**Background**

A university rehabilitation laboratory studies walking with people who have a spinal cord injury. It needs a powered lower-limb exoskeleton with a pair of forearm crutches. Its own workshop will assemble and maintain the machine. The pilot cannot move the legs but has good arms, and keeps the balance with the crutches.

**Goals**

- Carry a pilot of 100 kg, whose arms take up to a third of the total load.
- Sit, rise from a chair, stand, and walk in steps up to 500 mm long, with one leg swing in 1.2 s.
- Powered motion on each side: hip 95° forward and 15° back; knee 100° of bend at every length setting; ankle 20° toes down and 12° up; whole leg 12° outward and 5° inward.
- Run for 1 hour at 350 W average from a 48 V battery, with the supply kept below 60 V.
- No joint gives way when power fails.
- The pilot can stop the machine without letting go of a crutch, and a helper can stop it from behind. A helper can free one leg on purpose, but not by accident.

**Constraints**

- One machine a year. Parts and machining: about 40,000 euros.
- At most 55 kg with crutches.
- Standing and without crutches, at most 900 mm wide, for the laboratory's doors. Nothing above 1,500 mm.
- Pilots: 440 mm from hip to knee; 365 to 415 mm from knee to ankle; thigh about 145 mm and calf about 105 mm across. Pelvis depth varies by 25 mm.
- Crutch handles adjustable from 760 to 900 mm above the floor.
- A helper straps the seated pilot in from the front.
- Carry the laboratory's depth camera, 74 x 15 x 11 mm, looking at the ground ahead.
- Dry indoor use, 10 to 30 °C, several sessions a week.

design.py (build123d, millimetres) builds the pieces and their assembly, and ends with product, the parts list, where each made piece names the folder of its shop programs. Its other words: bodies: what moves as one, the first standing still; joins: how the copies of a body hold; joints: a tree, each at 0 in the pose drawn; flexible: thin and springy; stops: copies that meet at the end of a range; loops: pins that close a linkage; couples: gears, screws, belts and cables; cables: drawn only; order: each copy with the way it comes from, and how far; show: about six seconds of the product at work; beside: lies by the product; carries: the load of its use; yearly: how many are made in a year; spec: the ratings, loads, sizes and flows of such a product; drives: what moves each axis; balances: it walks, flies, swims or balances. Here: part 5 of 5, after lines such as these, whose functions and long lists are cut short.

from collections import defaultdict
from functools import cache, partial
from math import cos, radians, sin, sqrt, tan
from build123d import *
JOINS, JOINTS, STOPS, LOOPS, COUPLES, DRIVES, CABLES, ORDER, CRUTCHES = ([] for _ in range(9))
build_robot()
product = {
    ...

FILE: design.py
    "couples": COUPLES,
    "drives": DRIVES,
    "balances": True,
    "beside": CRUTCHES,
    # Supply rails: 48 V from the battery (40 A) through the power board's 30 A fuse and its DC relay to the eight servo drives (15 A, 30 A peak in the motor's leads).
    # Branch fuses: 15 A for the hip and knee of each leg (1.5 mm2), 7 A for each ankle and each waist (0.75 mm2), 5 A and a blocking diode for the charge socket.
    # A chopper puts the dump resistor across the drives from 56.4 V, whatever is switched or blown. A thermostat on the resistor lies in the feed of both relays' coils,
    # and takes the battery off it at 100 C. The receiver reads the chopper's output too, and drops the relays within a second if that stays on below 55 V.
    # 12 V, 3 A for computer, fan and relays, and 24 V, 3 A for the brakes, come from the battery's side of the relay, through a 5 A fuse and the main switch.
    # The drives' rail is precharged from there through a diode, so it cannot feed the converters back: the main switch always drops both relays.
    # The 24 V reaches all eight brakes, which open one after the other, and the safe torque off inputs of all eight drives only through the stop button and a second relay.
    # So a stop takes the torque away and closes the brakes even while the motors feed back; the button's other contact drops both relays.
    # The pilot's stop is a latching mushroom under his right thumb, with two break contacts: one switches the controller's radio off, and the other is read, so a broken wire is a stop.
    # The power board's own receiver passes each good message on as a pulse to a monostable, which holds both relays: 0.1 s without one, or a hung receiver, drops them. So does a stuck contact.
    # The hip and knee brakes of one leg open with the drives off only while a helper holds the release key to that side and, with his other hand, the guarded release button.
    # The other leg stays braked. The receiver reads the line between button and key, and closes no relay if either sticks. With a flat battery the release works from the charger.
    # One trunk cable a leg (48 V twice, 24 V, release, CAN) runs to the hip, knee and ankle drives in turn; the bus ends in the ankle drives. Each drive feeds its motor and brake and
    # reads its encoders. Each waist drive has its own lead from the power board, and the camera its own USB cable from the computer.
    # The controller has its own 3.7 V cell and talks to the computer by radio. Cables come finished, and are plugged in before the slotted cover goes on over them.
    "cables": CABLES,
    "order": ORDER,
    "show": [
        {"move": {"left hip": 55, "left knee": 70, "left ankle": 10, "right waist": 6}, "seconds": 1.2},
        {"move": {"left hip": 25, "left knee": 5, "left ankle": -12, "right hip": -15, "right ankle": 12, "right waist": 0}, "seconds": 1},
        {"move": {"left hip": 0, "left ankle": 0, "left waist": 6, "right hip": 55, "right knee": 70, "right ankle": 10}, "seconds": 1.3},
        {"move": {"right hip": 25, "right knee": 5, "right ankle": -12, "left hip": -15, "left ankle": 12, "left waist": 0}, "seconds": 1},
        {"move": {"left hip": 0, "left knee": 0, "left ankle": 0, "right hip": 0, "right knee": 0, "right ankle": 0}, "seconds": 1.2},
    ],
    # As with all such machines the pilot's arms share the load: about a third of it in standing up, and at heel strike, toe-off and on one leg.
    "carries": [{"on": ["Foot plate-1", "Foot plate-2"], "newtons": 1000}],  # a pilot of 100 kg
    "spec": {"grams": 45800, "volts": 48, "watts": 350, "run_hours": 1},
}
